Subject: Survey drone that needs no runway

Hello,

We map farms, quarries and power lines, often from small clearings with no runway. We need a VTOL fixed-wing drone: it rises and lands vertically, and covers the distance on its wing. We expect to sell about 200 a year as a middle-priced product.

Please aim for a span of 2.5 m and 11 kg ready to fly without payload. It should carry up to 2.5 kg inside the fuselage, cruise at 20 m/s, and stay up for at least 90 minutes with 1 kg on board. Our chargers and ground equipment suit a 45.6 V aircraft. It flies in dry weather only.

Our instruments hang from four M3 screws, 50 mm apart lengthwise and 98 mm across. Their bodies are up to 120 mm long, 80 mm wide and 60 mm high. We cut our own camera windows, so the cover under the payload should be plain, cheap to replace and removable without tools.

It travels in a van. No packed piece may be longer than 1.7 m, and wing and tail must come off by hand. On the ground it must stand by itself.

The crew needs a stop on the outside that cuts every motor whatever the autopilot is doing. The control surfaces must stay alive after that.

We will build it in our own workshop, which works in light plastics, wood and metal. We can't laminate composites, and at this volume we can't pay for steel moulds. Stock carbon sections may be bought in.

Regards,
Head of field operations

The designer's answer:

**What hover and cruise ask for**

The first mass estimate is 12.4 kg without payload, so I size for 14.9 kg, or 146 N, with the full 2.5 kg.

- Hover: 146 / 4 = 36.5 N per rotor if there are four.
- Cruise: the wing area is about 0.60 m². At 20 m/s the lift coefficient is 146 / (245 × 0.60) = 1.0.
- Pull-up or gust: I take 3 g.

**Rising without a runway**

| Layout | At 14.9 kg | Verdict |
|---|---|---|
| Four fixed lift rotors and a pusher | 406 mm rotors need about 2.4 kW at the shafts | Chosen; nothing tilts |
| Tail-sitter on one 432 mm propeller | About 4.5 kW, with a 1.4 m fuselage standing on end | Loses on power and stability on the ground |
| Tilting front rotors | Saves the pusher, but a hover pitch of 137 mm needs over 8,700 rpm at 20 m/s | Loses; the tilt joints also carry hover thrust |

Rotors stand at x 66 and 874 (x runs aft from the nose), 400 mm each side of the centre. Their middle, x 470, is also the middle of the payload's screws, so changing the payload hardly moves the balance. The rear discs pass about 20 mm behind the wing, so with that middle kept the rotors can't move much closer together.

**Where the wing comes apart**

Two 1.25 m halves would fit the van. But each would carry a boom, so rotor thrust and motor current would cross a joint at the root. I choose three pieces. The centre piece carries both booms and all four lift drives; the outer wings need only a seven-pole plug.

At 3 g each outer wing lifts 3 × 45 N, centred 0.38 m beyond the joint: 51 N m. The 17.9/15 mm carbon joiner has a section modulus of 285 mm³, so it sees 180 MPa, to be set against the bought tube's rated bending strength before release. A second, looser joiner only keeps the incidence. A sprung latch snaps into a grooved pin, and a button frees it. The tail panels use the same latch. Four M5 hand screws hold the centre wing, reached through the belly.

**Strength without lamination**

Moulded foam would need a metal steam mould for every shell. Formed polycarbonate needs only simple moulds, but it is flexible, so carbon and plywood carry the main loads.

| Pieces | Material and process | What that asks of the shape |
|---|---|---|
| Fuselage, wing, tail and boom shells, hatches, seam laps | PC, thermoformed, routed or cut off at a rim | Half shells without undercuts; walls 0.8 to 1.2 mm |
| Frames, ribs, webs, trays | Plywood, laser-cut | Flat, with slots and tabs that locate each other |
| Legs, fin, cradles, hardpoints, joiner boxes | PA12, powder-printed | Hollows and sockets; heat-set inserts |
| Servo covers, horns, payload tray | Phenolic laminate, routed | Flat plates |
| Motor plates, grilles | Aluminium, laser-cut | Flat sheet |
| Firewall, nose cap, latch pins | Aluminium; stainless for the pins; turned | Round profiles |
| Spars, caps, stringers, joiners | Bought carbon | Straight lengths |

A boom at peak thrust carries about 65 N on a 359 mm arm to its front screw: 23 N m. Four 3 mm carbon rods, 20.1 mm apart, take it at 580 N each, or 82 MPa; pultruded carbon bears over 600 MPa along its fibres.

The aircraft stands on two legs and the ventral fin. A 30 N side load on a foot, 191 mm below the boom, gives 5.7 N m. The 10 × 6 mm carbon bar in the leg takes that at 95 MPa, under the same limit.

**Motors and surfaces**

| Axis | Needs | Has |
|---|---|---|
| Lift rotor | 0.82 N m in hover (600 W at about 7,000 rpm) | 0.9 N m steady, 1.45 peak |
| Pusher | 0.6 N m in cruise (350 W at about 5,500 rpm) | 1.4 N m steady, 2.0 peak |
| Aileron servo | About 0.2 N m at 25 m/s | 0.3 N m steady, 0.9 peak |

The lift peak gives 1.45 / 0.82 = 1.8 times hover thrust. The steady torque exceeds hover's estimate by under a tenth, so heating at full load has to be tested; motors that run too hot must give way to larger ones. All five motors are bought outrunners that drive their propellers directly, on two ball bearings each. The servos are bought too, with 300:1 metal gears. The pusher's 305 mm pitch suits cruise.

**Power that survives taking the wing off**

Two bought packs of 22.8 V and 25 Ah in series give 45.6 V and 1,140 Wh. They weigh 5.2 kg and sit ahead of the wing. Against fire, each is bought with a slow 175 A fuse between its cells and its plus lead. The servos hang on that fuse too, so it has to outlast the peak of all five motors: 4 × 39 + 48 = 205 A for a few seconds, or 1.2 times its rating.

A lift motor's peak is 1.45 / 0.037 = 39 A, so each controller gets its own pair of 40 A contacts. They sit in two docks that mate as the centre wing is lowered. Guide pins enter first and the sockets float by 0.75 mm. Each wing's outlet is fused at 80 A for two controllers.

The lift controllers lie behind grilles in the wing's underside. Their leads have slack, so a grille can be lowered with its controllers. Motor leads run inside the booms. Two hoses join the pitot to its sensor.

The outside stop turns off transistors in the return of all three motor outlets. Servo and autopilot supplies branch off ahead of it. The stop sits on the right wing's upper skin, 0.5 m outboard of the lift rotors' discs. In the fuselage's wall it would be only about 150 mm from a rear rotor's disc, and reaching for it while the rotors turn would be risky. Its lead runs through the right dock and the wing's plug.

**Building and servicing**

1. Slot frames and trays together, close the fuselage halves round them and fit the fuselage's electronics.
2. Build each wing piece on its lower skin, then close it with the upper one.
3. Lay the motor leads in the booms, close them and bolt them on with two M4 screws each.
4. Fit the lift controllers on their grilles and the servos on their covers, and set the pushrods. The stop goes into the right wing from below, through a hole that a rubber plug closes.

Batteries go in under the front hatch, which has one thumb screw. Servos come out on their covers.

**Check against the brief**

| Target | Verdict |
|---|---|
| Span 2.5 m | Met: 2,500 mm |
| 11 kg without payload | Missed: 12.4 kg estimated. Formed skins need more structure than a laminate. Packs cut to just 90 minutes would save about 0.6 kg, so before parts for the series are ordered I ask the buyer whether 12.4 kg will do |
| 2.5 kg payload | To be tested: 1.8 times hover thrust by estimate |
| Payload screws and body | Met: 50 × 98 mm; about 78 mm of depth under the tray's nuts, over the 80 mm width, for 60 mm needed; the opening is 263 mm long, for 120 mm |
| Cruise at 20 m/s | To be tested: stall at full load is near 17 m/s, a thin margin; if it proves too thin, the wing needs more area |
| 90 minutes with 1 kg | To be tested: 780 Wh left after hover and reserve / 430 W (350 W at the shaft, plus losses and avionics) = 1.8 hours |
| 45.6 V | Met |
| Packed length 1.7 m | Met: fuselage 1,507 mm with its pitot |
| Wing and tail off by hand | Met: hand screws and latches |
| Plain belly cover, no tools | Met: one formed panel on two catches. Whether it is cheap isn't shown; a spare, with its catches and six tongues glued in, has to be priced |
| Stands by itself | Met on level ground: the balance point, estimated at x 462, lies about 65 mm behind the front edge of the legs' soles |
| Outside stop, live surfaces | To be tested on the bench; the circuit is planned for both, but the board's transistors and fuses aren't in the model yet |
| Dry weather | Met; the cooling slots are open, so rain stays excluded |
| 200 a year, no lamination or steel moulds | Output not shown: the hours per aircraft have to be worked out. Processes met: the fuselage's seams too are glued, over four laps of formed PC, as glass tape in epoxy would be lamination. At 1 mm the laps are as thick as the wall; its yield, about 60 N per mm of seam, puts 5 MPa on the 12 mm of glue on each side. The glued seams are still to be tested |
| Middle price | Not costed: parts and hours must be priced before release |

Weak spots, all still open:

- The pusher clears the ground by only 230 − 216 = 14 mm, so it must be stopped for landing, and tall grass is a risk. Longer legs and fin would cure that.
- The packs have no cut-out. The autopilot must land at low voltage. If a pack's fuse blows in flight, the servos die with the motors; they and the autopilot need a small battery of their own.
- The centre wing's upper skin is estimated to buckle near 5 g; that needs a load test.
- The stop's lead crosses two plugs, so the crew must try the stop before each take-off. As it stops by closing a circuit, it does nothing with a plug open, so the packs must be disconnected whenever the wing is off. With a resistor across the switch, the board should also sense an open lead and refuse to arm.

Release waits until these weak spots are closed, the joiner's rating is checked, parts and hours are priced, fuses, stop and glued seams are tested, and the other tests named above are passed.

design.py (build123d, millimetres) builds the pieces and their assembly, and ends with product, the parts list, where each made piece names the folder of its shop programs. Its other words: joins: how the copies of a body hold; cables: drawn only; order: each copy with the way it comes from, and how far; show: about six seconds of the product at work; yearly: how many are made in a year; spec: the ratings, loads, sizes and flows of such a product; tools: tool points with their payload; balances: it walks, flies, swims or balances. Part 1 of 4:

FILE: design.py
"""V2500 lift-and-cruise drone: four lift rotors on two booms, a tail pusher, two ailerons and a V-tail.

Lofted shells and what is cut to their lines keep the airframe's datum: x aft from the nose, y to the right, z up from the feet.
"""
import math
from collections import namedtuple
from functools import cache

from build123d import *


# Stock and gaps
SKIN = 0.8
HULL_WALL = 1.0
BOOM_WALL = 1.2
PLY = 3
GLUE, BUTT = 0.12, 0.18  # bond lines: on a face, and between trimmed edges
FILM = 0.08  # paint and filler under what is screwed to a shell
SEAM = 0.5  # gap round a hatch
DRAFT, LEAD_IN = 1.5, 0.5
PILOT, CLEAR, SKIN_HOLE = 1.6, 2.4, 3  # holes for M2 and for 2.2 mm tapping screws
M2_NUT, M2_HEAD, M3_HEAD, M2_INSERT, M3_INSERT = (2, 4, 1.6), (4, 1.6, 2.4), (5.7, 1.65, 2.3), (2, 4), (3, 5)
SEAM_LAP, SEAM_STRIP, NOSE_STRIP = (24, HULL_WALL), (10, 0.5), (8, 0.4)  # laps inside the seams of fuselage, booms and leading edges

# Fuselage rows: x, half width, keel, crown, height of the widest line, fullness above and below it
THRUST_Z, CONE_R, CONE_END = 230, 25, 1318
NOSE_Z, NOSE_CUT = 152, 4
CAP_D, CAP_FLAT, CAP_DOME, CAP_LAND, CAP_SPIGOT = 28, 10, 28, 0.6, (25, 5)
FUSELAGE = (
    (2, 11, 141, 163, NOSE_Z, 2, 2),
    (5, 17, 135, 169, NOSE_Z, 2, 2),
    (13, 27, 123, 186, 153, 2, 2),
    (30, 40, 109, 207, 156, 2, 2.1),
    (65, 55, 98, 230, 162, 2, 2.3),
    (130, 71, 91, 256, 173, 2, 2.5),
    (240, 83, 86, 280, 188, 2, 2.7),
    (370, 87, 85, 291, 197, 2, 2.7),
    (500, 86, 87, 290, 198, 2, 2.7),
    (625, 79, 93, 286, 199, 2, 2.7),
    (750, 67, 106, 280, 201, 2, 2.5),
    (875, 53, 131, 272, 207, 2, 2.3),
    (1000, 40, 161, 265, 217, 2, 2.1),
    (1100, 32, 182, 260, 224, 2, 2),
    (1200, 27, 197, 257, 229, 2, 2),
    *((x, CONE_R, THRUST_Z - CONE_R, THRUST_Z + CONE_R, THRUST_Z, 2, 2) for x in (1280, 1300, CONE_END + 2)),
)
FRONT_HATCH_END, FRONT_HATCH_SLOPE, FRONT_HATCH_LENGTH = (328, 243), 9, 277
REAR_HATCH_X, REAR_HATCH_Z = (690, 885), 247
TONGUE_X, HATCH_SCREW_X = (51, REAR_HATCH_X[0]), (309, 872)  # each hatch has a tongue and a thumb screw on the crown
BELLY_X, BELLY_Z, BELLY_CORNER = (363, 626), 193, 20
CATCH_X, CATCH_Z, CATCH_WIDTH, CATCH_SLOT_Z = 496, 170, 10, (197, 202)
BELLY_TONGUE_X, BELLY_TONGUE_Z, BELLY_TONGUE = (398, CATCH_X, 591), 188, (24, 30, 2.5)
VENT_WIDTH = 4.5
BELLY_VENTS, BELLY_VENT_LENGTH = [923 + 13 * k for k in range(5)], 45
TAIL_VENTS, TAIL_VENT_LENGTH = [(1144 + 11.5 * k, 209 + k) for k in range(4)], 16
LEAD_HOLE_X, LEAD_HOLE, GROMMET = 1290, 12, (8, 16, 2)  # the grommet's bore, and its flanges' diameter and thickness
FIREWALL_D, FIREWALL_DEPTH, FIREWALL_WEB, FIREWALL_BORE, FIREWALL_HOLE, FIREWALL_SCREW_X = 47.8, 20, 3, 39, 12, 1302
PITOT_LENGTH, PITOT_D = 104, 6
PITOT_SHANK, PITOT_SCREW_X, NIPPLE_Y, NIPPLE, HOSE = 64, 57, 1.4, (1.6, 4), 2.5
GNSS_X, GNSS_Z, GNSS_D, GNSS_HEIGHT = 980, 270, 24, 61
WHIP_X, WHIP_KNUCKLE, WHIP_LENGTH, WHIP_LEAN, WHIP_HOLE = 474, 22, 190, 47, 6.5
SMA = 6.35  # SMA thread, 1/4-36 UNS

# Flying surfaces. Stations: span, leading edge, trailing edge, height of the inner trailing edge; tip: length, rake, curl
Panel = namedtuple("Panel", "foil stations tip")
WING_Z, JOINT_Y, TIP_Y, DIHEDRAL = 225, 416, 1130, 1.7
PANEL_GAP = 0.3
WING_NOSE, WING_DEPTH, WING_CREST, WING_FLAT = 0.033, 0.112, 0.34, 0.33  # Clark Y, its chord at 2 degrees
TAIL_DEPTH, TAIL_CREST, TAIL_FLAT = 0.049, 0.22, 0.30  # symmetric section with straight flanks
WING_FLOOR = WING_Z + SKIN
CENTRE = Panel("wing", ((0, 372, 661, WING_FLOOR), (90, 372, 661, WING_FLOOR), (JOINT_Y, 385, 650, WING_FLOOR)), None)
MIDDLE = CENTRE._replace(stations=CENTRE.stations[:2])  # its straight part, across the fuselage
OUTER = Panel("wing", (CENTRE.stations[-1], (TIP_Y, 438, 634, WING_FLOOR + (TIP_Y - JOINT_Y) * math.tan(math.radians(DIHEDRAL)))), (120, 165, 36))
TAIL_ROOT, TAIL_VEE = 36, 38
TAIL = Panel("tail", ((TAIL_ROOT, 1078, 1287, 0), (285, 1183, 1327, 0)), (71, 80, 0))
FIN = Panel("tail", ((20, 1072, 1281, 0), (205, 1219, 1307, 0)), (THRUST_Z - 205, 28, 0))
LEG = Panel("leg", ((0, 336, 424, 0), (188, 399, 441, 0)), None)
LEG_TOE_IN, LEG_WALL, LEG_TENON_X, LEG_TENON, SOLE = 3, 1.5, (344, 372), (11, 27), (47, 10, 3)
LEG_SPAR, LEG_SPAR_SHARE, LEG_COLLARS = (10, 6, 180), 0.27, ((0, 60), (95, 110), (150, 183))  # collars: from the spar's top

# Control surfaces: both ends of the hinge line (span, x), travel up and down, middle of the servo cover, side of the pushrod
Control = namedtuple("Control", "panel inner outer up down cover link_side")
AILERON = Control(OUTER, (628, 585), (1125, 585), 22, 28, (731, 526), 1)
RUDDERVATOR = Control(TAIL, (53, 1235), (295, 1292), 28, 20, (102, 1196), -1)
HINGE_GAP, END_GAP = 1.6, 1.2
HINGE_PLY, HINGE_LAP = 0.15, 7
HINGE_WEB_X = -10
COVER, COVER_THICK, COVER_SCREWS, SERVO_HOLE = 54, 1, 46, 48
DOUBLER = 2  # behind covers and grilles
SERVO_THICK, SERVO_AXIS_X, SERVO_ARM, ARM_Y = 10, -5, 17, 15
SERVO_SCREWS = [(x, y) for x in (-14.5, 14.5) for y in (-13, -5)]
HORN_EYE, HORN_THICK, HORN_TAB = (10, -13), 2, (12, 23)
BALL, BALL_NECK, LINK_LENGTH, LINK_THREAD, ROD_THREAD = 4.8, 3.75, 16, 7, 11
GRILLE_AT, GRILLE, GRILLE_THICK, GRILLE_SCREWS, GRILLE_HOLE = (521.5, 304), 85, 1.5, 77, 70

# Booms. Pod rows run from the rotor's axis: x, half width, half height
BOOM_Y, BOOM_Z, BOOM_HALF, BOOM_FULL = 400, 206, 15, 3.5
ROTOR_X = (66, 874)
POD = ((-44, 1.5, 1.5), (-42.5, 8.5, 5.5), (-38, 17, 10), (-28, 26.5, 13.5), (-15, 32, 15), (0, 34, 15), (15, 32, 15), (30, 25.5, 15), (45, 18.5, 15), (60, 15.5, 15), (80, 15, 15), (120, 15, 15))
SADDLE = ((290, 221), (335, 221), (360, 224), (375, 230), (386, 238), (402, 245), (440, 248), (590, 246), (632, 235), (652, 225), (675, 221), (710, 221))
POD_HOLE, MOTOR_PLATE, WIRE_WAY, WIRE_DROP, WIRE_CHANNEL = 36, 2, 9.9, 4.9, 6.8
PLATE_SIDE, PLATE_SCREWS, CRADLE_X, CRADLE_LAP, CRADLE_NECK = 48, 57, (-34, 80), (12, 1), 31  # from the rotor's axis
MOTOR_PLUG_X, MOTOR_LEAD_Z, MOTOR_PLUG = 54, 3.6, (14, 12, 11)
STRINGER_D, STRINGER_PITCH, STRINGER_LENGTH = 3, 20.1, 706  # a carbon rod in each corner takes the rotors' bending
STRINGER_SEAT, SEAM_STRIP_Y = (STRINGER_PITCH - STRINGER_D) / 2 - 0.1, 13.25
LEG_TOP, LEG_LEAN = BOOM_Z - BOOM_HALF - GLUE, math.tan(math.radians(LEG_TOE_IN))
BALANCE_X = sum(ROTOR_X) / 2

# Drives
LIFT_D, LIFT_H, LIFT_STATOR, LIFT_STACK, LIFT_BOLTS, LIFT_SHAFT, LIFT_PILOT = 57, 28, 50, 10, 25, 6, 4
PUSH_D, PUSH_H, PUSH_STATOR, PUSH_STACK, PUSH_BOLTS, PUSH_SHAFT = 45, 58, 38, 30, 30, 6
PUSH_STUD, PUSH_WASHER, PROP_SCREWS, LIFT_HUB, PUSH_HUB = 27, 3, 12, 6, 12
LIFT_BOOT, LIFT_BEARING_Z, PUSH_BEARING_Z = 28, (1.5, 17), (1.5, 41)  # bearings 686
LIFT_PROP = (406, 137, 36)  # diameter, pitch, widest chord; parked along the booms
PUSH_PROP, PUSH_ANGLE = (432, 305, 38), 42
BLADE = ((0.04, 0.36), (0.12, 0.55), (0.22, 0.88), (0.32, 1), (0.45, 0.96), (0.6, 0.82), (0.75, 0.64), (0.9, 0.43), (1, 0.22))  # radius, chord

# Wing structure
MAIN_SPAR, MAIN_TUBE, MAIN_JOINER = (458, 241.5), (20, 18), (17.9, 15, 300)
REAR_SPAR, REAR_TUBE, REAR_JOINER = (573, 236), (12, 10), (9.7, 8, 152)  # the rear joiner only keeps the incidence; its play takes up errors of pitch
CAP, PACKER = (8, 2), (76, 10, 4)
CENTRE_WEB_X = MAIN_SPAR[0] + MAIN_TUBE[0] / 2 + PACKER[2] + PLY / 2 + GLUE
SKIN_STRINGER, CENTRE_STRINGERS, OUTER_STRINGER = (4, 3), (0.2, 0.5, 0.66), 0.55  # tubes under the upper skins, at these shares of the chord
END_RIB_Y, ROOT_RIB = 410, 6
CENTRE_RIBS = (90, 171, 252, 353, END_RIB_Y)
OUTER_RIBS = (486, 567, 623, 694, 825, 975, 1126.5)
BOX_WALL, BOX_BULKHEADS = 1.5, (4, 2, 2, 8)
MOUNT_X, MOUNT_Y, MOUNT_Z, MOUNT_BOSS = (425, 550), 58, 222, 18
BOOM_FOOT, BOOM_WASHER, BOOM_SCREW_Z = (20, 19.6), (12, 4.3, 1), 243
BOOM_NUT_Z = BOOM_Z - SEAM_STRIP[0] / 2 - 0.1 - BOOM_WASHER[2]
WING_WASHER, WING_SPACER = (20, 5.3, 1.2), (8, 5.3, 45)
WIRE_SLOT_X = (480, 532)
LATCH_X, LATCH_Z, LATCH_TRAVEL, LATCH_PIN, LATCH_SCREWS, LATCH_PLATE_Y, PIN_SEAT = 500, 235.5, 1.4, 5, 14, 3.25, 6.5
LATCH_PLATE, LATCH_SPRING, BUTTON_Z = 1.5, (-8.5, -3.6), 7.6  # the spring's two seats
SPRING_D, SPRING_WIRE = 4, 0.4
PIN_SHANK, PIN_COLLAR, PIN_GROOVE, PIN_LAND, PIN_NOSE = 14, (8, 1.5), (3, LATCH_PLATE + 0.2), 1.4, (1.6, 8)  # diameter and length
ROOT_RIB_Y = END_RIB_Y + PIN_SEAT
SPAR_SPAN = (ROOT_RIB_Y + ROOT_RIB + BUTT, OUTER_RIBS[-1] - BUTT)
PLUG_X, PLUG_Y, PLUG = 528, JOINT_Y - 1.5, (14, 9, 7)
PLUG_POLES = [(1.5 * k, 1.3 if k % 2 else -1.3) for k in range(-3, 4)]
DOCK_X, DOCK_Y, DOCK_HOOD, DOCK_TOP, DOCK_FLOAT = 515, 28, (54, 16), 16, 0.75
DOCK_FLANGE, DOCK_SCREWS, DOCK_SHELL, DOCK_GAP = (69.3, 12.5, 1), 63.5, (54.8, 7.9, 6), 6.5  # D-sub 17W5, shell size C; the gap is between the mated flanges
DOCK_PLUG_Z = MOUNT_Z + DOCK_FLANGE[2] + DOCK_GAP
GUIDE_PINS, GUIDE_D, GUIDE_TIP_Z = [(DOCK_X - DOCK_SCREWS / 2, y) for y in (-45, 45)], 8, 208
COAX_AT, COMPASS_AT, COMPASS = (DOCK_X - 21, -DOCK_Y), (800, 514), (22, 22, 8)  # the compass by span and x

# Tail structure
TAIL_TUBE, TAIL_TUBE_X, TAIL_TUBE_LENGTH, TUBE_FOOT = (7.9, 6), (1155, 1205), (147, 64), 8
FIN_TUBE_LENGTH = 85
TAIL_RIBS = (TAIL_ROOT + PIN_SEAT - PLY, 66, 150, 280)
TAIL_LATCH_X, TAIL_PLUG_X, TAIL_PLUG_Y = 1132, 1180, TAIL_ROOT + 3
NOSE_SPANS = {MIDDLE: (0.5 - CENTRE_RIBS[0], CENTRE_RIBS[0] - 0.5), CENTRE: (CENTRE_RIBS[0] + PLY + 1, END_RIB_Y - 0.5),
              OUTER: (SPAR_SPAN[0] + 1, OUTER_RIBS[-1] - 0.5), TAIL: (TAIL_RIBS[0] + PLY + 4, TAIL_RIBS[-1] - 0.5)}
STRINGER_SPANS = {CENTRE: (CENTRE_RIBS[0], CENTRE_RIBS[-2] + PLY), OUTER: (SPAR_SPAN[0], OUTER_RIBS[-2] + PLY)}

# Inside the fuselage
FRAME_X = (88, BELLY_X[0] - PLY / 2, BELLY_X[1] - PLY / 2, 905, 1040)
NOSE_SHELF_Z, BATTERY_Z, PAYLOAD_Z, RADIO_Z = 164, 110, 179, 188  # upper faces of the trays
TAB, SILL, TRAY, PAD, STANDOFF = 30, 56, 2, 3, MOUNT_Z - PLY - PAYLOAD_Z
KEEL_X, KEEL_Y, KEEL_LAP, KEEL_TENONS = 240, 71, 8, (392, 487, 583)
DECK_BEAM_X, DECK_BEAM = (474, 564), (6, 4)
BATTERY, STRAP_X, STRAP, STAY_Z, CHOCK = (200, 90, 65), (205, 285), (20, 1.5), 196, (6, 80, 10)
CHOCK_X = FRAME_X[1] - BATTERY[0] - CHOCK[0] / 2 - 0.5
QS8, QS8_AT, QS8_PITCH, QS8_SCREWS, QS8_Z = (14, 28), (71, 28), 14, 22, (-14, 12, 33)  # heights of the socket's tail and mouth, and of the plug's top
STANDOFFS, PAYLOAD_HOLES = [(x, y) for x in (405, 520, 612) for y in (-50, 50)], (50, 98)
BOARD_X, BOARD, BOARD_CORNER, BOARD_HOLES, BOARD_LIFT, VOLTS = 438, (112, 84, 2), 3, (103, 75), 5, 45.6
INLET, INLET_ANGLE, OUTLET_X, OUTLET_Y = (-47, 22), 120, 9, (7, 21, 35)  # screw terminals, from the board's middle: the pusher's, and a wing's plus and minus
SUPPLY_Y, STOP_Y, REGULATOR_FEED_Y = 12, 4, 20  # sockets on the board's rear edge
INLETS, OUTLETS = [(INLET[0], y) for y in (-INLET[1], INLET[1])], [(OUTLET_X, side * y) for y in OUTLET_Y for side in (-1, 1)]
TERMINAL, TERMINAL_HOLE, TERMINAL_PIN, TERMINAL_PINS = (9, 7), 1.5, 1.13, [(1.27 * i, 1.27 * k) for i in (-3, -1, 1, 3) for k in (-3, -1, 1, 3)]
LUG_PALM, LUG_BARREL, LUG_BEND = (10, 7.5, 1.6), (7, 15), 45  # width, length behind the screw and thickness; diameter, and reach from the palm
PUSHER_LUG_BARREL = (5, LUG_BARREL[1])  # crimped on a single 12 AWG wire
AUTOPILOT_X, AUTOPILOT, PORT_X, PORT_Y = 566, (84, 44, 14), (32, 21, 10, -1), 16
LIFT_ESC, PUSH_ESC, PUSH_ESC_X, ESC_PLUG = (30, 60, 13), (85, 44, 22), 900, 4
TIE, TIE_X = (4.8, 1.2), (866, 896)
RADIO, RECEIVER, SWITCH_BUSH, SWITCH_DEPTH = (56, 32, 13), (34, 20, 9), 7, 15
RADIO_AT, GNSS_UNIT_AT, RECEIVER_AT, AERIAL_HOLE, AIRSPEED_Z = (730, -36), (730, 36), (820, -32), (848, -28), 183
REGULATOR_AT, REGULATOR = (566, 39), (55, 25, 12)
SWITCH_AT = (1108, 524)  # on the right wing's upper skin, by span and x
STOP_PLUG = (20, 24, 1.2)  # closes the hole under the switch: the hole, and the flanges' diameter and thickness


# Features that many pieces share

ON_BASE = (Align.CENTER, Align.CENTER, Align.MIN)
CUT, KEEP = Mode.SUBTRACT, Mode.INTERSECT


def block(x, y, z, mode=Mode.ADD):
    """A box between the given limits."""
    with Locations((sum(x) / 2, sum(y) / 2, sum(z) / 2)):
        Box(x[1] - x[0], y[1] - y[0], z[1] - z[0], mode=mode)


def barrel(d, start, end, mode=Mode.ADD):
    """A cylinder from one point to another."""
    way = Vector(end) - Vector(start)
    with Locations(Plane(start, z_dir=way)):
        Cylinder(d / 2, way.length, align=ON_BASE, mode=mode)


def insert_hole(size, x, y, z, way=-1):
    """The seat of a heat-set insert, from a face at height z, and room beyond it for the screw's tip."""
    d, length = size
    barrel(d + 1, (x, y, z), (x, y, z + way * length), CUT)
    barrel(d + 0.4, (x, y, z), (x, y, z + way * (length + 5)), CUT)


def about(middle, size):
    return middle - size / 2, middle + size / 2


def window(x, y, radius=0, mode=CUT):
    """A rectangle between the given limits."""
    with Locations((sum(x) / 2, sum(y) / 2)):
        if radius:
            RectangleRounded(x[1] - x[0], y[1] - y[0], radius, mode=mode)
        else:
            Rectangle(x[1] - x[0], y[1] - y[0], mode=mode)


def holes(d, *places):
    with Locations(*places):
        Circle(d / 2, mode=CUT)


def corners(x, y=None):
    return [(a * x / 2, b * (y or x) / 2) for a in (-1, 1) for b in (-1, 1)]


def on_circle(d, count=4, first=45):
    return [(d / 2 * math.cos(a), d / 2 * math.sin(a)) for a in (math.radians(first + 360 * k / count) for k in range(count))]


def outline(*points, mode=Mode.ADD):
    """A polygon, whichever way round its corners run."""
    turn = sum(a[0] * b[1] - a[1] * b[0] for a, b in zip(points, points[1:] + points[:1]))
    Polygon(*(points if turn > 0 else points[::-1]), align=None, mode=mode)


def plate(sketch, thickness):
    """A flat piece, half of it on each side of its sketch."""
    with BuildPart() as flat:
        extrude(sketch.sketch.moved(Pos(0, 0, -thickness / 2)), thickness, dir=(0, 0, 1))
    return flat.part


def turned(*profile):
    """A round piece from its (radius, z) profile."""
    with BuildPart() as piece:
        with BuildSketch(Plane.XZ):
            outline(*profile)
        revolve(axis=Axis.Z)
    return piece.part


def left_hand(part):
    return mirror(part, Plane.XZ)


def frame(origin, z=(0, 0, 1), x=(1, 0, 0)):
    """A place whose z and, as nearly as may be, x point the given ways."""
    z, x = Vector(z).normalized(), Vector(x)
    return Plane(origin, x - z * x.dot(z), z).location


def point(place, *local):
    return (place * Pos(*local)).position


def way(place, *local):
    return point(place, *local) - place.position


def across(v, side=-1):
    v = Vector(v)
    return Vector(v.X, side * v.Y, v.Z)


def both(*places, flip="y"):
    """The left and the right place for each right-hand one; flip is the axis along which the piece is symmetric."""
    x, z = {"x": (-1, 1), "y": (1, 1), "z": (1, -1)}[flip]
    return [q for p in places for q in (frame(across(p.position), across(way(p, 0, 0, z)), across(way(p, x, 0, 0))), p)]


# Lofted bodies: fuselage and booms

def eased(rows, count):
    """More rows, on curves that pass through the given ones without overshooting; they lie closer where the given ones do."""
    steps = [math.hypot(b[0] - a[0], max(abs(v - u) for u, v in zip(a[1:4], b[1:4]))) for a, b in zip(rows, rows[1:])]
    rates = [[(v - u) / h for u, v in zip(a, b)] for a, b, h in zip(rows, rows[1:], steps)]
    slopes = [rates[0], *([2 * p * q / (p + q) if p * q > 0 else 0 for p, q in zip(a, b)] for a, b in zip(rates, rates[1:])), rates[-1]]
    shares, out = [h ** 0.4 for h in steps], []
    for i in range(count):
        s, k = i * sum(shares) / (count - 1), 0
        while k < len(steps) - 1 and s > shares[k]:
            s, k = s - shares[k], k + 1
        t, h = s / shares[k], steps[k]
        out.append([(1 + 2 * t) * (1 - t) ** 2 * a + t * (1 - t) ** 2 * h * p + t * t * (3 - 2 * t) * b + t * t * (t - 1) * h * q
                    for a, b, p, q in zip(rows[k], rows[k + 1], slopes[k], slopes[k + 1])])
    return out


def ring(x, half, keel, crown, mid, above, below):
    """A section across x: two superellipse halves; a flat-sided one leans in from the widest line by the draft."""
    edges = []
    for side, high, n in ((-1, mid - keel, below), (1, crown - mid, above)):
        lean, points = high * math.tan(math.radians(DRAFT)) * math.tanh(4 * (n - 2) ** 2), []
        for k in range(13):
            c, s = math.cos(k * math.pi / 12), math.sin(k * math.pi / 12)
            r = (abs(c) ** n + abs(s) ** n) ** (-1 / n)
            points.append(Vector(x, side * (half - lean * r * s) * r * c, mid + side * high * r * s))
        ends = [Vector(0, -lean, up * high) * (side * math.pi / 12) for up in (1, -1)]
        edges.append(Edge.make_spline(points, ends, parameters=list(range(13)), scale=False))
    return Wire(edges)


def lofted(rows, depth):
    """The solid through the rows, so deep under their surface."""
    rings = []
    for k, (x, half, keel, crown, *rest) in enumerate(rows):
        a, b = rows[max(k - 1, 0)], rows[min(k + 1, len(rows) - 1)]
        wide, low, high = ((b[i] - a[i]) / (b[0] - a[0]) for i in (1, 2, 3))
        shift = depth * wide / math.hypot(1, wide)
        rings.append(ring(x + shift, half - depth / math.hypot(1, wide), keel + low * shift + depth * math.hypot(1, low),
                          crown + high * shift - depth * math.hypot(1, high), *rest))
    return Solid.make_loft(rings)


@cache
def hull(depth=0):
    return lofted(eased(FUSELAGE, 44), depth)


@cache
def hull_spot(x, z=None):
    """A place on the fuselage's crown, or on its right side at height z, with its z pointing outward."""
    ray = Axis((x, 0, 400), (0, 0, -1)) if z is None else Axis((x, 200, z), (0, -1, 0))
    return frame(*hull().find_intersection_points(ray)[0])


def slice_of(body, plane):
    """The body's section in the plane's own coordinates."""
    return plane.to_local_coords((body & Face.make_rect(4000, 4000, plane)).faces()[0])


@cache
def boom_loft(depth=0, saddle=SADDLE):
    pod = [(x, half, BOOM_Z - high, BOOM_Z + high) for x, half, high in POD]
    rows = [*((ROTOR_X[0] + x, *rest) for x, *rest in pod), *((x, BOOM_HALF, BOOM_Z - BOOM_HALF, top) for x, top in saddle),
            *((ROTOR_X[1] - x, *rest) for x, *rest in pod[::-1])]
    return lofted(eased([(*row, BOOM_Z, BOOM_FULL, BOOM_FULL) for row in rows], 52 + 2 * len(saddle)), depth)


# Lofted panels: wing, tail, fin and legs

CHORD_STEPS = [1 - math.cos(k * math.pi / 40) for k in range(21)]
TIP_ARC, TIP_STEPS = math.radians(78), 8


def ordinate(foil, u, side):
    """Height of the parting line, and of the upper (1) or lower (-1) inner surface, as shares of the chord."""
    nose = lambda crest: math.sqrt(max(1 - (1 - u / crest) ** 2, 0))
    if foil == "wing":
        t = (u - WING_CREST) / (1 - WING_CREST)
        upper = WING_NOSE + (WING_DEPTH - WING_NOSE) * nose(WING_CREST) if t < 0 else WING_DEPTH * (1 - t * t * (1.3 - 0.3 * t))
        return WING_NOSE * (1 - u), upper if side > 0 else WING_NOSE * max(1 - math.sqrt(u / WING_FLAT), 0) ** 3
    flank = TAIL_DEPTH / (1 - (TAIL_CREST + TAIL_FLAT) / 2)
    shoulder = TAIL_DEPTH - flank * (u - TAIL_CREST) ** 2 / (2 * (TAIL_FLAT - TAIL_CREST))
    half = TAIL_DEPTH * nose(TAIL_CREST) if u < TAIL_CREST else shoulder if u < TAIL_FLAT else flank * (1 - u)
    return 0, side * half * (1.2 if foil == "leg" else 1)


def station(panel, span):
    """Inner leading edge, chord, height and fullness at that span."""
    a, b = panel.stations[:2] if abs(span) < panel.stations[1][0] else panel.stations[-2:]
    _, lead, trail, height = (p + (q - p) * (abs(span) - a[0]) / (b[0] - a[0]) for p, q in zip(a, b))
    full = 1
    if panel.tip and span > b[0]:
        length, rake, curl = panel.tip
        t = (span - b[0]) / length
        arc = math.asin(t * math.sin(TIP_ARC))
        lead += rake * (1 - math.cos(arc)) / (1 - math.cos(TIP_ARC))
        height, trail, full = height + curl * t * t, trail - curl * t * t / 8, 1 - 0.95 * (arc / TIP_ARC) ** 6
    return lead + SKIN, trail - lead - SKIN, height, full


def foil_point(panel, span, u, side, out=0):
    """(x, z) at that share of the chord, so far outside the inner surface."""
    lead, chord, height, full = station(panel, span)

    def at(v):
        parting, surface = ordinate(panel.foil, v, side)
        return height + chord * (parting + full * (surface - parting))

    if u < 1e-6:
        return lead - out, at(0)
    slope = (at(u + 1e-5) - at(u - 1e-5)) / (2e-5 * chord)
    if u > 0.5:
        return lead + chord * u, at(u) + side * out * math.hypot(1, slope)
    return lead + chord * u - side * out * slope / math.hypot(1, slope), at(u) + side * out / math.hypot(1, slope)


def foil_height(panel, span, x, side, out=0):
    lead, chord, *_ = station(panel, span)
    return foil_point(panel, span, (x - lead) / chord, side, out)[1]


def foil_edge(panel, span, side, out):
    points = [Vector(x, span, z) for x, z in (foil_point(panel, span, u, side, out) for u in CHORD_STEPS)]
    return Edge.make_spline(points, parameters=list(range(len(points))))


def between(a, b):
    """The face between two curves that run the same way."""
    return Face(Wire([a, b, *(Edge.make_line(a @ end, b @ end) for end in (0, 1) if (a @ end - b @ end).length > 1e-4)]))


def tip_spans(panel):
    return [panel.stations[-1][0] + panel.tip[0] * math.sin(TIP_ARC * k / TIP_STEPS) / math.sin(TIP_ARC) for k in range(TIP_STEPS + 1)]


def along_span(panel, section, root):
    """A loft of section(span), from the root to the tip, or right across the centre wing."""
    spans = [s[0] for s in panel.stations[1:]]
    with BuildPart() as body:
        loft([section(s) for s in ([root, *spans] if root is not None else [*(-s for s in spans[::-1]), *spans])], ruled=True)
        if panel.tip:
            loft([section(s) for s in tip_spans(panel)])
    return body.part


def skin(panel, side):
    root = panel.stations[0][0] + PANEL_GAP if panel.tip else None
    return along_span(panel, lambda s: between(foil_edge(panel, s, side, 0), foil_edge(panel, s, side, SKIN)), root)


def foil_face(panel, span, out):
    return between(foil_edge(panel, span, 1, out), foil_edge(panel, span, -1, out))


def wing_seat(span, gap, flare=0):
    """Side view of the room that the wing takes as it is lowered into place."""
    points = [foil_point(CENTRE, span, u, -1, SKIN + gap) for u in CHORD_STEPS]
    front, (back, z) = points[0][0], points[-1]
    with BuildSketch(Plane.XZ) as seat:
        with BuildLine():
            add(Edge.make_spline([Vector(p) for p in points], parameters=list(range(len(points)))))
            Polyline(points[-1], (back + gap + flare, z), (back + gap + flare, z + 100), (front - flare, z + 100), points[0])
        make_face()
    return seat.sketch


# Places on the right-hand side, and on the centre line

TAIL_PLACE = Location((0, 0, THRUST_Z), (TAIL_VEE, 0, 0))
FIN_PLACE = Location((0, 0, THRUST_Z), (-90, 0, 0))
BOOM_PLACE = Pos(0, BOOM_Y, 0)
FRONT_HATCH = Location((FRONT_HATCH_END[0], 0, FRONT_HATCH_END[1]), (0, -FRONT_HATCH_SLOPE, 0)) * Pos(-FRONT_HATCH_LENGTH, 0, 0)
REAR_HATCH, REAR_HATCH_LENGTH = Pos(REAR_HATCH_X[0], 0, REAR_HATCH_Z), REAR_HATCH_X[1] - REAR_HATCH_X[0]
PUSHER = frame((CONE_END, 0, THRUST_Z), (1, 0, 0), (0, 1, 0))
FIREWALL_SCREWS = [frame((FIREWALL_SCREW_X, y, THRUST_Z + z), (0, y, z)) for y, z in on_circle(2 * (CONE_R + FILM))]
WING_LATCH = Location((LATCH_X, END_RIB_Y, LATCH_Z), (0, 0, 180))
TAIL_LATCH = Pos(TAIL_LATCH_X, TAIL_ROOT + PIN_SEAT, 0)
OVER = Rot(180, 0, 0)


def underside(control, span, x):
    return Vector(x, span, foil_height(control.panel._replace(tip=None), span, x, -1, SKIN))


def wing_spot(span, x):
    """A place on the right outer wing's upper skin, with its z pointing outward."""
    start, aft, out = (Vector(x + a, span + b, foil_height(OUTER, span + b, x + a, 1, SKIN)) for a, b in ((0, 0), (1, 0), (0, 1)))
    return frame(start, (aft - start).cross(out - start))


@cache
def hinge_place(control):
    """On the panel's flat underside at the hinge's inner end: x aft, y along the hinge, z into the panel."""
    start = underside(control, *control.inner)
    line = underside(control, *control.outer) - start
    up = (underside(control, control.inner[0], control.inner[1] + 10) - start).cross(line)
    return frame(start, up, line.cross(up))


def cover_place(control):
    return frame(underside(control, *control.cover), way(hinge_place(control), 0, 0, 1)) * Pos(0, 0, -FILM)


def servo_place(control):
    """The cover's middle, turned so that the servo's shaft is parallel to the hinge."""
    return Location(cover_place(control).position, hinge_place(control).orientation)


def horn_place(control):
    return hinge_place(control) * Pos(0, point(hinge_place(control).inverse() * servo_place(control), 0, ARM_Y, 0).Y, 0)


# Fuselage shells

def belly_outline(gap):
    with BuildSketch(Plane.XZ) as opening:
        window((BELLY_X[0] - gap, BELLY_X[1] + gap), (0, BELLY_Z + gap), BELLY_CORNER + gap, Mode.ADD)
    return opening.sketch


def fuselage_openings():
    """Side view of all that is cut out of a fuselage half."""
    with BuildSketch(Plane.XZ) as openings:
        for place, length in ((FRONT_HATCH, FRONT_HATCH_LENGTH), (REAR_HATCH, REAR_HATCH_LENGTH)):
            outline(*((p.X, p.Z) for p in (point(place, x, 0, z) for x, z in ((0, 0), (length, 0), (length, 80), (0, 80)))))
        fillet(openings.vertices(), 2)
        with Locations(*TAIL_VENTS):
            SlotOverall(TAIL_VENT_LENGTH, VENT_WIDTH, rotation=90)
        window(about(CATCH_X, CATCH_WIDTH + 5), CATCH_SLOT_Z, 2, Mode.ADD)
        add([Plane.XZ.to_local_coords(s.face()) for s in (belly_outline(SEAM / 2), wing_seat(0, PANEL_GAP))])
        with Locations((CENTRE.stations[0][2] - 1, WING_Z + 1)):
            Circle(VENT_WIDTH / 2)  # relief for the wing's trailing edge
    return openings.sketch.faces()


def belly_vents():
    with BuildSketch() as vents:
        with Locations(*((x, 0) for x in BELLY_VENTS)):
            SlotOverall(BELLY_VENT_LENGTH, VENT_WIDTH, rotation=90)
    return vents.sketch


def fuselage_bores():
    """Diameter, outer end and inner end of each round hole that both halves have."""
    tail = [(TAIL_LATCH_X, LATCH_PIN + 1), (TAIL_PLUG_X, 6), *((x, 8.5) for x in TAIL_TUBE_X)]
    return [*((d, point(TAIL_PLACE, x, 34, 0), point(TAIL_PLACE, x, 20, 0)) for x, d in tail),
            *((8.5, point(FIN_PLACE, x, 44, 0), point(FIN_PLACE, x, 26, 0)) for x in TAIL_TUBE_X),
            (LEAD_HOLE, point(FIN_PLACE, LEAD_HOLE_X, CONE_R + 1, 0), point(FIN_PLACE, LEAD_HOLE_X, 18, 0)),
            (11, Vector(GNSS_X, 0, GNSS_Z), Vector(GNSS_X, 0, GNSS_Z - 12)),
            *((3.4, point(p, 0, 0, 1), point(p, 0, 0, -4)) for p in FIREWALL_SCREWS if p.position.Y > 0)]


@cache
def fuselage_half():
    with BuildPart() as half:
        add(hull())
        block((NOSE_CUT + BUTT / 2, CONE_END - BUTT / 2), (BUTT / 2, 100), (0, 300), KEEP)
        add(hull(HULL_WALL), mode=CUT)
        extrude(fuselage_openings(), 100, both=True, mode=CUT)
        extrude(belly_vents(), RADIO_Z, mode=CUT)
        add([Solid.make_cylinder(d / 2, (b - a).length, Plane(a, z_dir=b - a)) for d, a, b in fuselage_bores()], mode=CUT)
    return half.part


def make_right_fuselage_half():
    return fuselage_half()


def make_left_fuselage_half():
    return left_hand(fuselage_half())


def hatch(place, length, screw_x):
    """The crown above a flat rim, which lies just above z = 0."""
    screw = place.inverse() * hull_spot(screw_x)
    with BuildPart() as lid:
        add(hull().moved(place.inverse()))
        block((1.5 * SEAM, length - 1.5 * SEAM), (-100, 100), (1.5 * SEAM, 100), KEEP)
        add(hull(HULL_WALL).moved(place.inverse()), mode=CUT)
        barrel(3.4, point(screw, 0, 0, 2), point(screw, 0, 0, -3), CUT)
    return lid.part


def make_front_hatch():
    return hatch(FRONT_HATCH, FRONT_HATCH_LENGTH, HATCH_SCREW_X[0])


def make_rear_hatch():
    return hatch(REAR_HATCH, REAR_HATCH_LENGTH, HATCH_SCREW_X[1])


def make_belly_panel():
    with BuildPart() as panel:
        add(hull())
        extrude(belly_outline(-SEAM / 2).moved(Pos(0, -100, 0)), 200, dir=(0, 1, 0), mode=KEEP)
        add(hull(HULL_WALL), mode=CUT)
    return panel.part


def fairing_outline():
    points = [foil_point(CENTRE, 0, u, 1, SKIN + GLUE) for u in CHORD_STEPS]
    with BuildSketch(Plane.XZ) as above:
        with BuildLine():
            add(Edge.make_spline([Vector(p) for p in points], parameters=list(range(len(points)))))
            Polyline(points[-1], (points[-1][0], 320), (points[0][0], 320), points[0])
        make_face()
    return above.sketch


def make_wing_fairing():
    """The fuselage's crown over the centre wing."""
    with BuildPart() as fairing:
        add(hull())
        extrude(fairing_outline().moved(Pos(0, -100, 0)), 200, dir=(0, 1, 0), mode=KEEP)
        add(hull(HULL_WALL), mode=CUT)
        barrel(WHIP_HOLE, point(hull_spot(WHIP_X), 0, 0, 2), point(hull_spot(WHIP_X), 0, 0, -3), CUT)
    return fairing.part


def make_nose_cap():
    """z points forward from the shell's cut end; reamed for the pitot's shank."""
    rim, flat, r, back = (CAP_D / 2, CAP_LAND), (CAP_FLAT / 2, NOSE_CUT), CAP_SPIGOT[0] / 2, -CAP_SPIGOT[1]
    with BuildPart() as cap:
        with BuildSketch(Plane.XZ):
            with BuildLine():
                Polyline(rim, (rim[0], 0), (r, 0), (r, back + LEAD_IN), (r - LEAD_IN, back), (PITOT_D / 2, back), (PITOT_D / 2, NOSE_CUT), flat)
                RadiusArc(flat, rim, CAP_DOME)
            make_face()
        revolve(axis=Axis.Z)
    return cap.part


def make_belly_catch():
    """Bonded to the belly panel; its barb springs into the slot above the seam. z is outward, y downward."""
    spot = hull_spot(CATCH_X, CATCH_Z).inverse()
    barb = (spot * hull_spot(CATCH_X, CATCH_SLOT_Z[0] + 0.15)).position
    y, z = barb.Y, barb.Z
    with BuildPart() as catch:
        with BuildSketch(Plane.YZ):
            outline((8, GLUE), (-6, GLUE), (-7, 0.6), (y, z + 0.3), (y, z - 1.5), (y - 1.5, z - 1.5), (y - 4, z + 0.6), (y - 6, z + 2.6),
                    (y - 5, z + 3.6), (y - 2, z + 2.1), (-9, 2.4), (-5, 5), (5, 5), (8, 2.5))
        extrude(amount=CATCH_WIDTH / 2, both=True)
    return catch.part


def make_belly_tongue():
    """Bonded inside the belly panel's rim, it reaches up behind the fuselage's wall, so that the rim can't spread. Its fork clears the catch's barb."""
    (width, height, thick), face = BELLY_TONGUE, -HULL_WALL - GLUE
    with BuildPart() as tongue:
        with BuildSketch(Plane.YZ):
            outline((height / 2, 1), (height / 2, face - thick), (-height / 2, face - thick), (-height / 2, face - 1.5), (8 - height / 2, 1))
        extrude(amount=width / 2, both=True)
        add(lining().moved(hull_spot(CATCH_X, BELLY_TONGUE_Z).inverse()), mode=KEEP)
        block(about(0, CATCH_WIDTH + 2), (-height, BELLY_TONGUE_Z + 1 - CATCH_SLOT_Z[0]), (-10, 10), CUT)
    return tongue.part


def seam_lap(x, side):
    """Glued inside the right half's keel (-1) or crown (1); the half that stands out locates the left half and is bonded to it."""
    with BuildPart() as lap:
        add(lining())
        block(x, about(0, SEAM_LAP[0]), (THRUST_Z, 300) if side > 0 else (0, NOSE_Z if x[0] < BELLY_X[0] else THRUST_Z), KEEP)
        add(hull(HULL_WALL + GLUE + SEAM_LAP[1]), mode=CUT)
        if side > 0:
            barrel(11, (GNSS_X, 0, GNSS_Z), (GNSS_X, 0, GNSS_Z - 12), CUT)
    return lap.part


def make_nose_lap():
    return seam_lap((14, FRAME_X[1] - 1), -1)


def make_keel_lap():
    return seam_lap((FRAME_X[2] + PLY + 1, FRAME_X[3] - 1), -1)


def make_tail_lap():
    return seam_lap((BELLY_VENTS[-1] + VENT_WIDTH, TAIL_TUBE_X[0] - 11), -1)


def make_crown_lap():
    return seam_lap((FRAME_X[3] + PLY + 1, CONE_END - FIREWALL_DEPTH - 2), 1)


def make_antenna_pad():
    with BuildPart() as pad:
        with Locations((GNSS_X, 0, GNSS_Z - 12)):
            Cone(20, 16, 12, align=ON_BASE)
        add(hull(-GLUE), mode=CUT)
        barrel(6.6, (GNSS_X, 0, GNSS_Z), (GNSS_X, 0, GNSS_Z - 12), CUT)
        barrel(10, (GNSS_X, 0, GNSS_Z - 2), (GNSS_X, 0, GNSS_Z - 12), CUT)
    return pad.part


def make_ventral_fin():
    """Hollow, with two sockets for its tubes; y runs down from the thrust line."""
    foot = TUBE_FOOT + FIN_TUBE_LENGTH
    with BuildPart() as room:
        loft([rib_face(FIN, s, 0.2, station(FIN, s)[0] + 0.9 * station(FIN, s)[1]) for s in (15, 195)], ruled=True)
        for x in TAIL_TUBE_X:
            barrel(11, (x, 0, 0), (x, foot + 3, 0), CUT)
            block(about(x, 1.6), (0, foot + 3), (-15, 15), CUT)
    with BuildPart() as fin:
        add(along_span(FIN, lambda s: foil_face(FIN, s, SKIN), FIN.stations[0][0]))
        add(room.part, mode=CUT)
        for x in TAIL_TUBE_X:
            barrel(TAIL_TUBE[0] + 0.2, (x, 0, 0), (x, foot + 0.2, 0), CUT)
        add(hull(-GLUE).moved(FIN_PLACE.inverse()), mode=CUT)
    return fin.part


# Wing and tail skins

def control_opening(control):
    """Plan view of what a control surface takes out of its panel's skins."""
    (s0, x0), (s1, x1) = control.inner, control.outer
    sweep = (x1 - x0) / (s1 - s0)
    ahead = HINGE_GAP / 2 * math.hypot(1, sweep)
    return [(x0 - ahead - sweep * END_GAP, s0 - END_GAP), (x0 + 90, s0 - END_GAP), (x1 + 90, s1 + END_GAP), (x1 - ahead + sweep * END_GAP, s1 + END_GAP)]


def plan(p):
    return p.X, p.Y


def skin_openings(panel, side):
    """Plan view of all that is cut out of a skin."""
    with BuildSketch() as openings:
        def round_holes(d, places):
            with Locations(*places):
                Circle(d / 2)

        if panel is not CENTRE:
            control = AILERON if panel is OUTER else RUDDERVATOR
            outline(*control_opening(control))
            fillet(openings.vertices(), 1.6)
            if side < 0:
                round_holes(SERVO_HOLE, [plan(cover_place(control).position)])
                round_holes(SKIN_HOLE, [plan(point(cover_place(control), x, y, 0)) for x, y in corners(COVER_SCREWS)])
            elif panel is TAIL:
                round_holes(7, [plan(point(TAIL_LATCH, 0, LATCH_PLATE_Y, 0))])
        else:
            round_holes(*((10, [COAX_AT]) if side > 0 else (GUIDE_D + 1, GUIDE_PINS)))
            for hand in (-1, 1):
                if side > 0:
                    round_holes(8, [(x, hand * BOOM_Y) for x in MOUNT_X])
                    round_holes(7, [(LATCH_X, hand * (END_RIB_Y - LATCH_PLATE_Y))])
                    continue
                round_holes(MOUNT_BOSS + 0.5, [(x, hand * MOUNT_Y) for x in MOUNT_X])
                for x in MOUNT_X:
                    window(about(x, BOOM_FOOT[0] + 0.5), about(hand * BOOM_Y, BOOM_FOOT[1] + 0.5), 2, Mode.ADD)
                round_holes(SKIN_HOLE, [(GRILLE_AT[0] + x, hand * GRILLE_AT[1] + y) for x, y in corners(GRILLE_SCREWS)])
                window(about(GRILLE_AT[0], GRILLE_HOLE), about(hand * GRILLE_AT[1], GRILLE_HOLE), 5, Mode.ADD)
                window(WIRE_SLOT_X, about(hand * (BOOM_Y - 6), 13), 4, Mode.ADD)
                window(about(DOCK_X, DOCK_FLANGE[0] + 2), about(hand * DOCK_Y, DOCK_HOOD[1] + 2), 2, Mode.ADD)
    return openings.sketch


@cache
def trimmed_skin(panel, side):
    with BuildPart() as shell:
        add(skin(panel, side))
        extrude(skin_openings(panel, side).moved(Pos(0, 0, -50)), 400, dir=(0, 0, 1), mode=CUT)
    return shell.part


def make_centre_upper_skin():
    return trimmed_skin(CENTRE, 1)


def make_centre_lower_skin():
    return trimmed_skin(CENTRE, -1)


def make_right_wing_upper_skin():
    with BuildPart() as shell:
        add(trimmed_skin(OUTER, 1))
        barrel(SWITCH_BUSH + 0.2, point(SWITCH, 0, 0, 1), point(SWITCH, 0, 0, -3), CUT)
    return shell.part


def make_right_wing_lower_skin():
    """The stop's switch goes in, and comes out, through the hole under it."""
    with BuildPart() as shell:
        add(trimmed_skin(OUTER, -1))
        barrel(STOP_PLUG[0], point(STOP_SEAT, 0, 0, -1), point(STOP_SEAT, 0, 0, 3), CUT)
    return shell.part


def make_left_wing_upper_skin():
    return left_hand(trimmed_skin(OUTER, 1))


def make_left_wing_lower_skin():
    return left_hand(trimmed_skin(OUTER, -1))


def make_right_tail_upper_skin():
    return trimmed_skin(TAIL, 1)


def make_right_tail_lower_skin():
    return trimmed_skin(TAIL, -1)


def make_left_tail_upper_skin():
    return left_hand(trimmed_skin(TAIL, 1))


def make_left_tail_lower_skin():
    return left_hand(trimmed_skin(TAIL, -1))


@cache
def make_right_tail_stub():
    """Fairs the tail panel into the cone, and carries its socket."""
    with BuildPart() as stub:
        loft([foil_face(TAIL, s, SKIN) for s in (18, TAIL_ROOT)], ruled=True)
        add(hull(-GLUE).moved(TAIL_PLACE.inverse()), mode=CUT)
        for x, d in ((TAIL_LATCH_X, LATCH_PIN + 0.2), (TAIL_PLUG_X, 6), *((x, TAIL_TUBE[0] + 0.3) for x in TAIL_TUBE_X)):
            barrel(d, (x, 0, 0), (x, TAIL_ROOT, 0), CUT)
        block(about(TAIL_PLUG_X, PLUG[0] + 0.2), (20, TAIL_ROOT), about(0, PLUG[2] + 0.2), CUT)
    return stub.part


def make_left_tail_stub():
    return left_hand(make_right_tail_stub())


# Control surfaces, about their hinge

def control_end(control, end, inset=0):
    """The slanted plane of a surface's inner (0) or outer (1) end, as a function of (x, z), with the chord and the depth along it."""
    local, panel = hinge_place(control).inverse(), control.panel._replace(tip=None)
    span, x = (control.inner, control.outer)[end]
    trail = sum(station(panel, span)[:2])
    start, tail = (point(local, *underside(control, span, v)) for v in (x, trail))

    def at(a, z):
        return Vector(a, start.Y + (tail.Y - start.Y) * a / tail.X + (1 - 2 * end) * (inset + z * math.tan(math.radians(2 * DRAFT))), z)

    def depth(a):
        v = x + (trail - x) * a / tail.X
        return foil_height(panel, span, v, 1, SKIN) - foil_height(panel, span, v, -1, SKIN)

    return at, tail.X, depth


def control_body(control, wall, floor):
    """A wedge whose stepped nose wipes under the lip of the upper skin."""
    sections, swing = [], math.radians(control.up)
    for end in (0, 1):
        at, chord, depth = control_end(control, end, wall)
        radius, step = depth(0) - SKIN - 0.9, depth(0) * math.tan(swing) + 2
        nose = [*(at(HINGE_GAP / 2 + wall + z * math.tan(math.radians(3 * DRAFT)), z) for z in (floor, radius - 0.3 - wall)),
                at(radius * math.sin(swing) + 0.6 + wall / 3, radius * math.cos(swing) - wall), at(step + wall / 3, depth(step) - wall)]
        top = [nose[-1], at(chord / 2, depth(chord / 2) - wall), at(chord, depth(chord) - wall)]
        back = [top[-1], at(chord, floor), *nose]
        sections.append(Wire([Edge.make_spline(top), *(Edge.make_line(a, b) for a, b in zip(back, back[1:]))]))
    return Solid.make_loft(sections, ruled=True)


@cache
def control_shell(control):
    with BuildPart() as shell:
        add(control_body(control, 0, SKIN + BUTT))
        fillet(shell.edges().filter_by_position(Axis.Z, 3 * SKIN, 30), SKIN)
        add(control_body(control, SKIN, -0.5), mode=CUT)
    return shell.part


def control_strip(control, front, back=None):
    """Corners of a strip along the hinge, back to the trailing edge unless it ends sooner."""
    (a, chord_a, _), (b, chord_b, _) = control_end(control, 0), control_end(control, 1)
    return [plan(p) for p in (a(front, 0), a(back or chord_a, 0), b(back or chord_b, 0), b(front, 0))]


def control_floor(control):
    with BuildSketch() as flat:
        outline(*control_strip(control, HINGE_GAP / 2))
        horn = (hinge_place(control).inverse() * horn_place(control)).position.Y
        window((HORN_TAB[0] - 0.1, HORN_TAB[1] + 0.1), about(horn, HORN_THICK + 0.2))
    return plate(flat, SKIN)


def hinge_strip(control):
    with BuildSketch() as flat:
        outline(*control_strip(control, -HINGE_LAP, HINGE_LAP))
    return plate(flat, HINGE_PLY)


def make_right_aileron():
    return control_shell(AILERON)


def make_left_aileron():
    return left_hand(control_shell(AILERON))


def make_right_ruddervator():
    return control_shell(RUDDERVATOR)


def make_left_ruddervator():
    return left_hand(control_shell(RUDDERVATOR))


def make_aileron_skin():
    return control_floor(AILERON)


def make_ruddervator_skin():
    return control_floor(RUDDERVATOR)


def make_aileron_hinge():
    return hinge_strip(AILERON)


def make_ruddervator_hinge():
    return hinge_strip(RUDDERVATOR)


def make_horn():
    """x aft from the hinge, y up from the surface's underside."""
    with BuildSketch() as flat:
        outline((8, 0), (HORN_EYE[0] - 3.5, HORN_EYE[1] - 3.5), (HORN_EYE[0] + 5, HORN_EYE[1] - 3.5), (27, -6), (27, 0))
        fillet(flat.vertices().filter_by_position(Axis.Y, -20, -1), 3)
        window(HORN_TAB, (0, 2.8), mode=Mode.ADD)
        holes(2, HORN_EYE)
        with Locations((18, -6)):
            SlotOverall(11, 5, rotation=20, mode=CUT)
        holes(1.6, *((x + 0.8 * side, 0) for x, side in zip(HORN_TAB, (-1, 1))))
    return plate(flat, HORN_THICK)


def servo_cover(control):
    with BuildSketch() as flat:
        RectangleRounded(COVER, COVER, 4)
        holes(CLEAR, *corners(COVER_SCREWS))
        with Locations(Rot(0, 0, (cover_place(control).inverse() * servo_place(control)).orientation.Z)):
            holes(CLEAR, *SERVO_SCREWS)
            with Locations((-1, ARM_Y)):
                SlotOverall(30, 4, mode=CUT)
    return plate(flat, COVER_THICK)


def make_aileron_servo_cover():
    return servo_cover(AILERON)


def make_ruddervator_servo_cover():
    return servo_cover(RUDDERVATOR)


def make_grille():
    with BuildSketch() as flat:
        RectangleRounded(GRILLE, GRILLE, 3)
        holes(CLEAR, *corners(GRILLE_SCREWS))
        with GridLocations(10.5, 38, 6, 2):
            SlotOverall(28, 4.5, rotation=90, mode=CUT)
    return plate(flat, GRILLE_THICK)


# Booms and legs

def boom_openings(side):
    with BuildSketch() as openings:
        with Locations(*((x, 0) for x in ROTOR_X)):
            Circle((LIFT_D + 2 if side > 0 else POD_HOLE) / 2)
        if side < 0:
            window((LEG_TENON_X[0] - 1, LEG_TENON_X[1] + 1), about(0, LEG_TENON[0] + 1), 2, Mode.ADD)
    return openings.sketch

def boom_seat():
    return wing_seat(BOOM_Y - BOOM_HALF, PANEL_GAP, 20)


def boom_half(side):
    saddle = SADDLE if side > 0 else ()
    with BuildPart() as half:
        add(boom_loft(0, saddle))
        block((0, 1000), (-50, 50), sorted((BOOM_Z + side * BUTT / 2, BOOM_Z + side * 60)), KEEP)
        add(boom_loft(BOOM_WALL, saddle), mode=CUT)
        extrude(boom_seat(), 50, both=True, mode=CUT)
        extrude(boom_openings(side), 300, dir=(0, 0, 1), mode=CUT)
    return half.part


def make_boom_upper_half():
    return boom_half(1)


def make_boom_lower_half():
    return boom_half(-1)


def leg_spar_place():
    """At the spar's upper end, just inside the tenon, with z down the leg's thickest line."""
    root, foot = (Vector(foil_point(LEG, s, LEG_SPAR_SHARE, 1)[0], -s * LEG_LEAN, LEG_TOP - s) for s, *_ in LEG.stations)
    return frame(root, foot - root) * Pos(0, 0, 1 - LEG_TENON[1])


@cache
def make_right_leg():
    """A hollow swept fin round a carbon spar, with a sole, and a tenon that goes up into the boom."""
    (length, _, trail, _), (wide, thick, deep) = LEG.stations[1], LEG_SPAR
    hung = lambda face, s: face.moved(Pos(0, -s * LEG_LEAN, LEG_TOP) * Rot(-90, 0, 0))
    with BuildPart() as room:
        loft([hung(rib_face(LEG, s, 0, sum(station(LEG, s)[:2]) - 12), s) for s in (4, length - 12)], ruled=True)
        with Locations(leg_spar_place()):
            for collar in LEG_COLLARS:
                block(about(0, wide + 3), (-10, 10), collar, CUT)
    with BuildPart() as leg:
        with BuildSketch():
            with Locations((trail + 1 - SOLE[0] / 2, -length * LEG_LEAN)):
                SlotOverall(*SOLE[:2])
        extrude(amount=SOLE[2])
        fillet(leg.edges().group_by(Axis.Z)[0], 1.5)
        loft([hung(foil_face(LEG, s, LEG_WALL), s) for s in (0, length)], ruled=True)
        block(LEG_TENON_X, about(0, LEG_TENON[0]), (LEG_TOP, LEG_TOP + LEG_TENON[1]))
        chamfer(leg.edges().group_by(Axis.Z)[-1], LEAD_IN)
        add(room.part, mode=CUT)
        with Locations(leg_spar_place()):
            block(about(0, wide + 0.2), about(0, thick + 0.2), (-5, deep + 0.1), CUT)
    return leg.part


def make_left_leg():
    return left_hand(make_right_leg())


# Wing and tail structure

def rib_face(panel, span, inset, back):
    """The inside of a panel at that span, from the nose back to x."""
    lead, chord, *_ = station(panel, span)
    steps = [(u * (back - lead) / chord, side) for side in (1, -1) for u in (CHORD_STEPS[:0:-1] if side > 0 else CHORD_STEPS)]
    points = [Vector(x, span, z) for x, z in (foil_point(panel, span, u, side, -inset) for u, side in steps)]
    return Face(Wire([Edge.make_spline(points, parameters=list(range(len(points)))), Edge.make_line(points[-1], points[0])]))


def rib_blank(panel, span, back, thick=PLY):
    """The same in side view, as it fits over the rib's whole thickness."""
    return rib_face(panel, span + thick, GLUE + 0.03, back).moved(Rot(-90, 0, 0) * Pos(0, -span - thick, 0))


def rib_place(span, thick=PLY):
    return Location((0, span + thick / 2, 0), (90, 0, 0))


def rib_end(control, span):
    """A rib runs back to the hinge web, or as far as the panel is thick enough."""
    (s0, x0), (s1, x1) = control.inner, control.outer
    if s0 < span < s1:
        return x0 + (x1 - x0) * (span - s0) / (s1 - s0) + HINGE_WEB_X - PLY / 2 - 1.2
    return sum(station(control.panel, span)[:2]) - 22


def middle(panel, span, x):
    return x, (foil_height(panel, span, x, 1) + foil_height(panel, span, x, -1)) / 2


def crest(span, side, inset=0, panel=OUTER):
    """The line of the spar's caps: at the outer wing's deepest, and straight across the centre wing."""
    x, z = foil_point(OUTER, span, WING_CREST, side, -inset) if panel is OUTER else (CENTRE_WEB_X, foil_height(CENTRE, span, CENTRE_WEB_X, side, -inset))
    return Vector(x, span, z)


def spar_notches(panel, span, slot=True):
    """Room for both caps, and half of a cross lap with the web."""
    low, high = (crest(span, side, GLUE + CAP[1] + 0.15, panel) for side in (-1, 1))
    window(about(low.X, CAP[0] + 0.5), (0, low.Z))
    window(about(low.X, CAP[0] + 0.5), (high.Z, 300))
    if slot:
        window(about(low.X, PLY + 0.3), (0, (low.Z + high.Z) / 2 + 0.05))


def stringer_point(panel, share, span):
    x, z = foil_point(panel, span, share, 1, -SKIN_STRINGER[0] / 2 - 0.05)
    return Vector(x, span, z)


def stringer_place(panel, share):
    a, b = (stringer_point(panel, share, s) for s in STRINGER_SPANS[panel])
    return frame(a, b - a)


def skin_notches(panel, span, stringers=()):
    """Room in a rib for the nose strip and the stringers that pass it."""
    if NOSE_SPANS[panel][0] < span < NOSE_SPANS[panel][1]:
        window((0, station(panel, span + PLY)[0] + NOSE_STRIP[0] + 1), (-50, 300))
    for p in (stringer_point(panel, share, span + PLY / 2) for share in stringers):
        holes(SKIN_STRINGER[0] + 0.2, (p.X, p.Z))
        window(about(p.X, SKIN_STRINGER[0] + 0.2), (p.Z, 300))


def nose_place(panel):
    """At a nose strip's inner end: y along the leading edge, z forward."""
    a, b = (Vector(x, s, z) for s in NOSE_SPANS[panel] for x, z in [foil_point(panel, s, 0, 1)])
    up = Vector(1, 0, 0).cross(b - a)
    return frame(a, up.cross(b - a), up)


def nose_core(panel, inset):
    """The inside of a panel's nose, so deep under its skins, in the strip's coordinates."""
    straight, (start, end) = panel._replace(stations=panel.stations[-2:], tip=None), NOSE_SPANS[panel]
    sections = [rib_face(straight, s, inset, station(straight, s)[0] + 4 * NOSE_STRIP[0]).outer_wire() for s in (start - 20, end + 20)]
    return Solid.make_loft(sections, ruled=True).moved(nose_place(panel).inverse())


def nose_strip(panel):
    """A channel that both skins lap on to, and that holds their edges flush."""
    start, end = NOSE_SPANS[panel]
    with BuildPart() as strip:
        block((-30, 30), (0, (end - start) / way(nose_place(panel), 0, 1, 0).Y), (-NOSE_STRIP[0], 1))
        add(nose_core(panel, GLUE), mode=KEEP)
        add(nose_core(panel, GLUE + NOSE_STRIP[1]), mode=CUT)
    return strip.part


def make_middle_nose_strip():
    return nose_strip(MIDDLE)


def make_right_centre_nose_strip():
    return nose_strip(CENTRE)


def make_left_centre_nose_strip():
    return left_hand(nose_strip(CENTRE))


def make_right_wing_nose_strip():
    return nose_strip(OUTER)


def make_left_wing_nose_strip():
    return left_hand(nose_strip(OUTER))


def make_tail_nose_strip():
    return nose_strip(TAIL)


def latch_holes(x, z):
    holes(LATCH_PIN + 0.5, (x, z))
    holes(CLEAR, *((a, z + 1) for a in about(x, LATCH_SCREWS)))


def plug_hole(x, z):
    window(about(x, PLUG[0] + 0.2), about(z, PLUG[2] + 0.2))


def centre_rib(span):
    with BuildSketch() as rib:
        add(rib_blank(CENTRE, span, 628))
        holes(MAIN_TUBE[0] + 0.2, MAIN_SPAR)
        holes(REAR_TUBE[0] + 0.2, REAR_SPAR)
        if span == END_RIB_Y:
            latch_holes(LATCH_X, LATCH_Z)
            plug_hole(PLUG_X, LATCH_Z)
        else:
            window((490, 550), (WING_Z + 4.5, WING_Z + 19.5), 5)
            window((400, 438), (WING_Z + 7, WING_Z + 20), 6)
            spar_notches(CENTRE, span + PLY / 2)
            skin_notches(CENTRE, span, CENTRE_STRINGERS)
    return plate(rib, PLY)


def make_centre_rib_a():
    return centre_rib(CENTRE_RIBS[0])


def make_centre_rib_b():
    return centre_rib(CENTRE_RIBS[1])


def make_inner_bay_rib():
    return centre_rib(CENTRE_RIBS[2])


def make_outer_bay_rib():
    return centre_rib(CENTRE_RIBS[3])


def make_end_rib():
    return centre_rib(END_RIB_Y)


def centre_line(side, inset):
    """(y, z) along the centre spar from end rib to end rib, so deep under the upper or the lower skin."""
    spans = [CENTRE.stations[1][0], END_RIB_Y - 0.1][side < 0:]
    return [(s, crest(abs(s), side, inset, CENTRE).Z) for s in (*(-s for s in spans[::-1]), *spans)]


def make_centre_web():
    with BuildSketch() as web:
        outline(*centre_line(-1, GLUE + CAP[1] + 0.05), *centre_line(1, GLUE + CAP[1] + 0.05)[::-1])
        for span in (s + PLY / 2 for s in CENTRE_RIBS[:-1]):
            for y in (-span, span):
                window(about(y, PLY + 0.3), (middle(CENTRE, span, CENTRE_WEB_X)[1] - 0.05, 300))
    return plate(web, PLY)
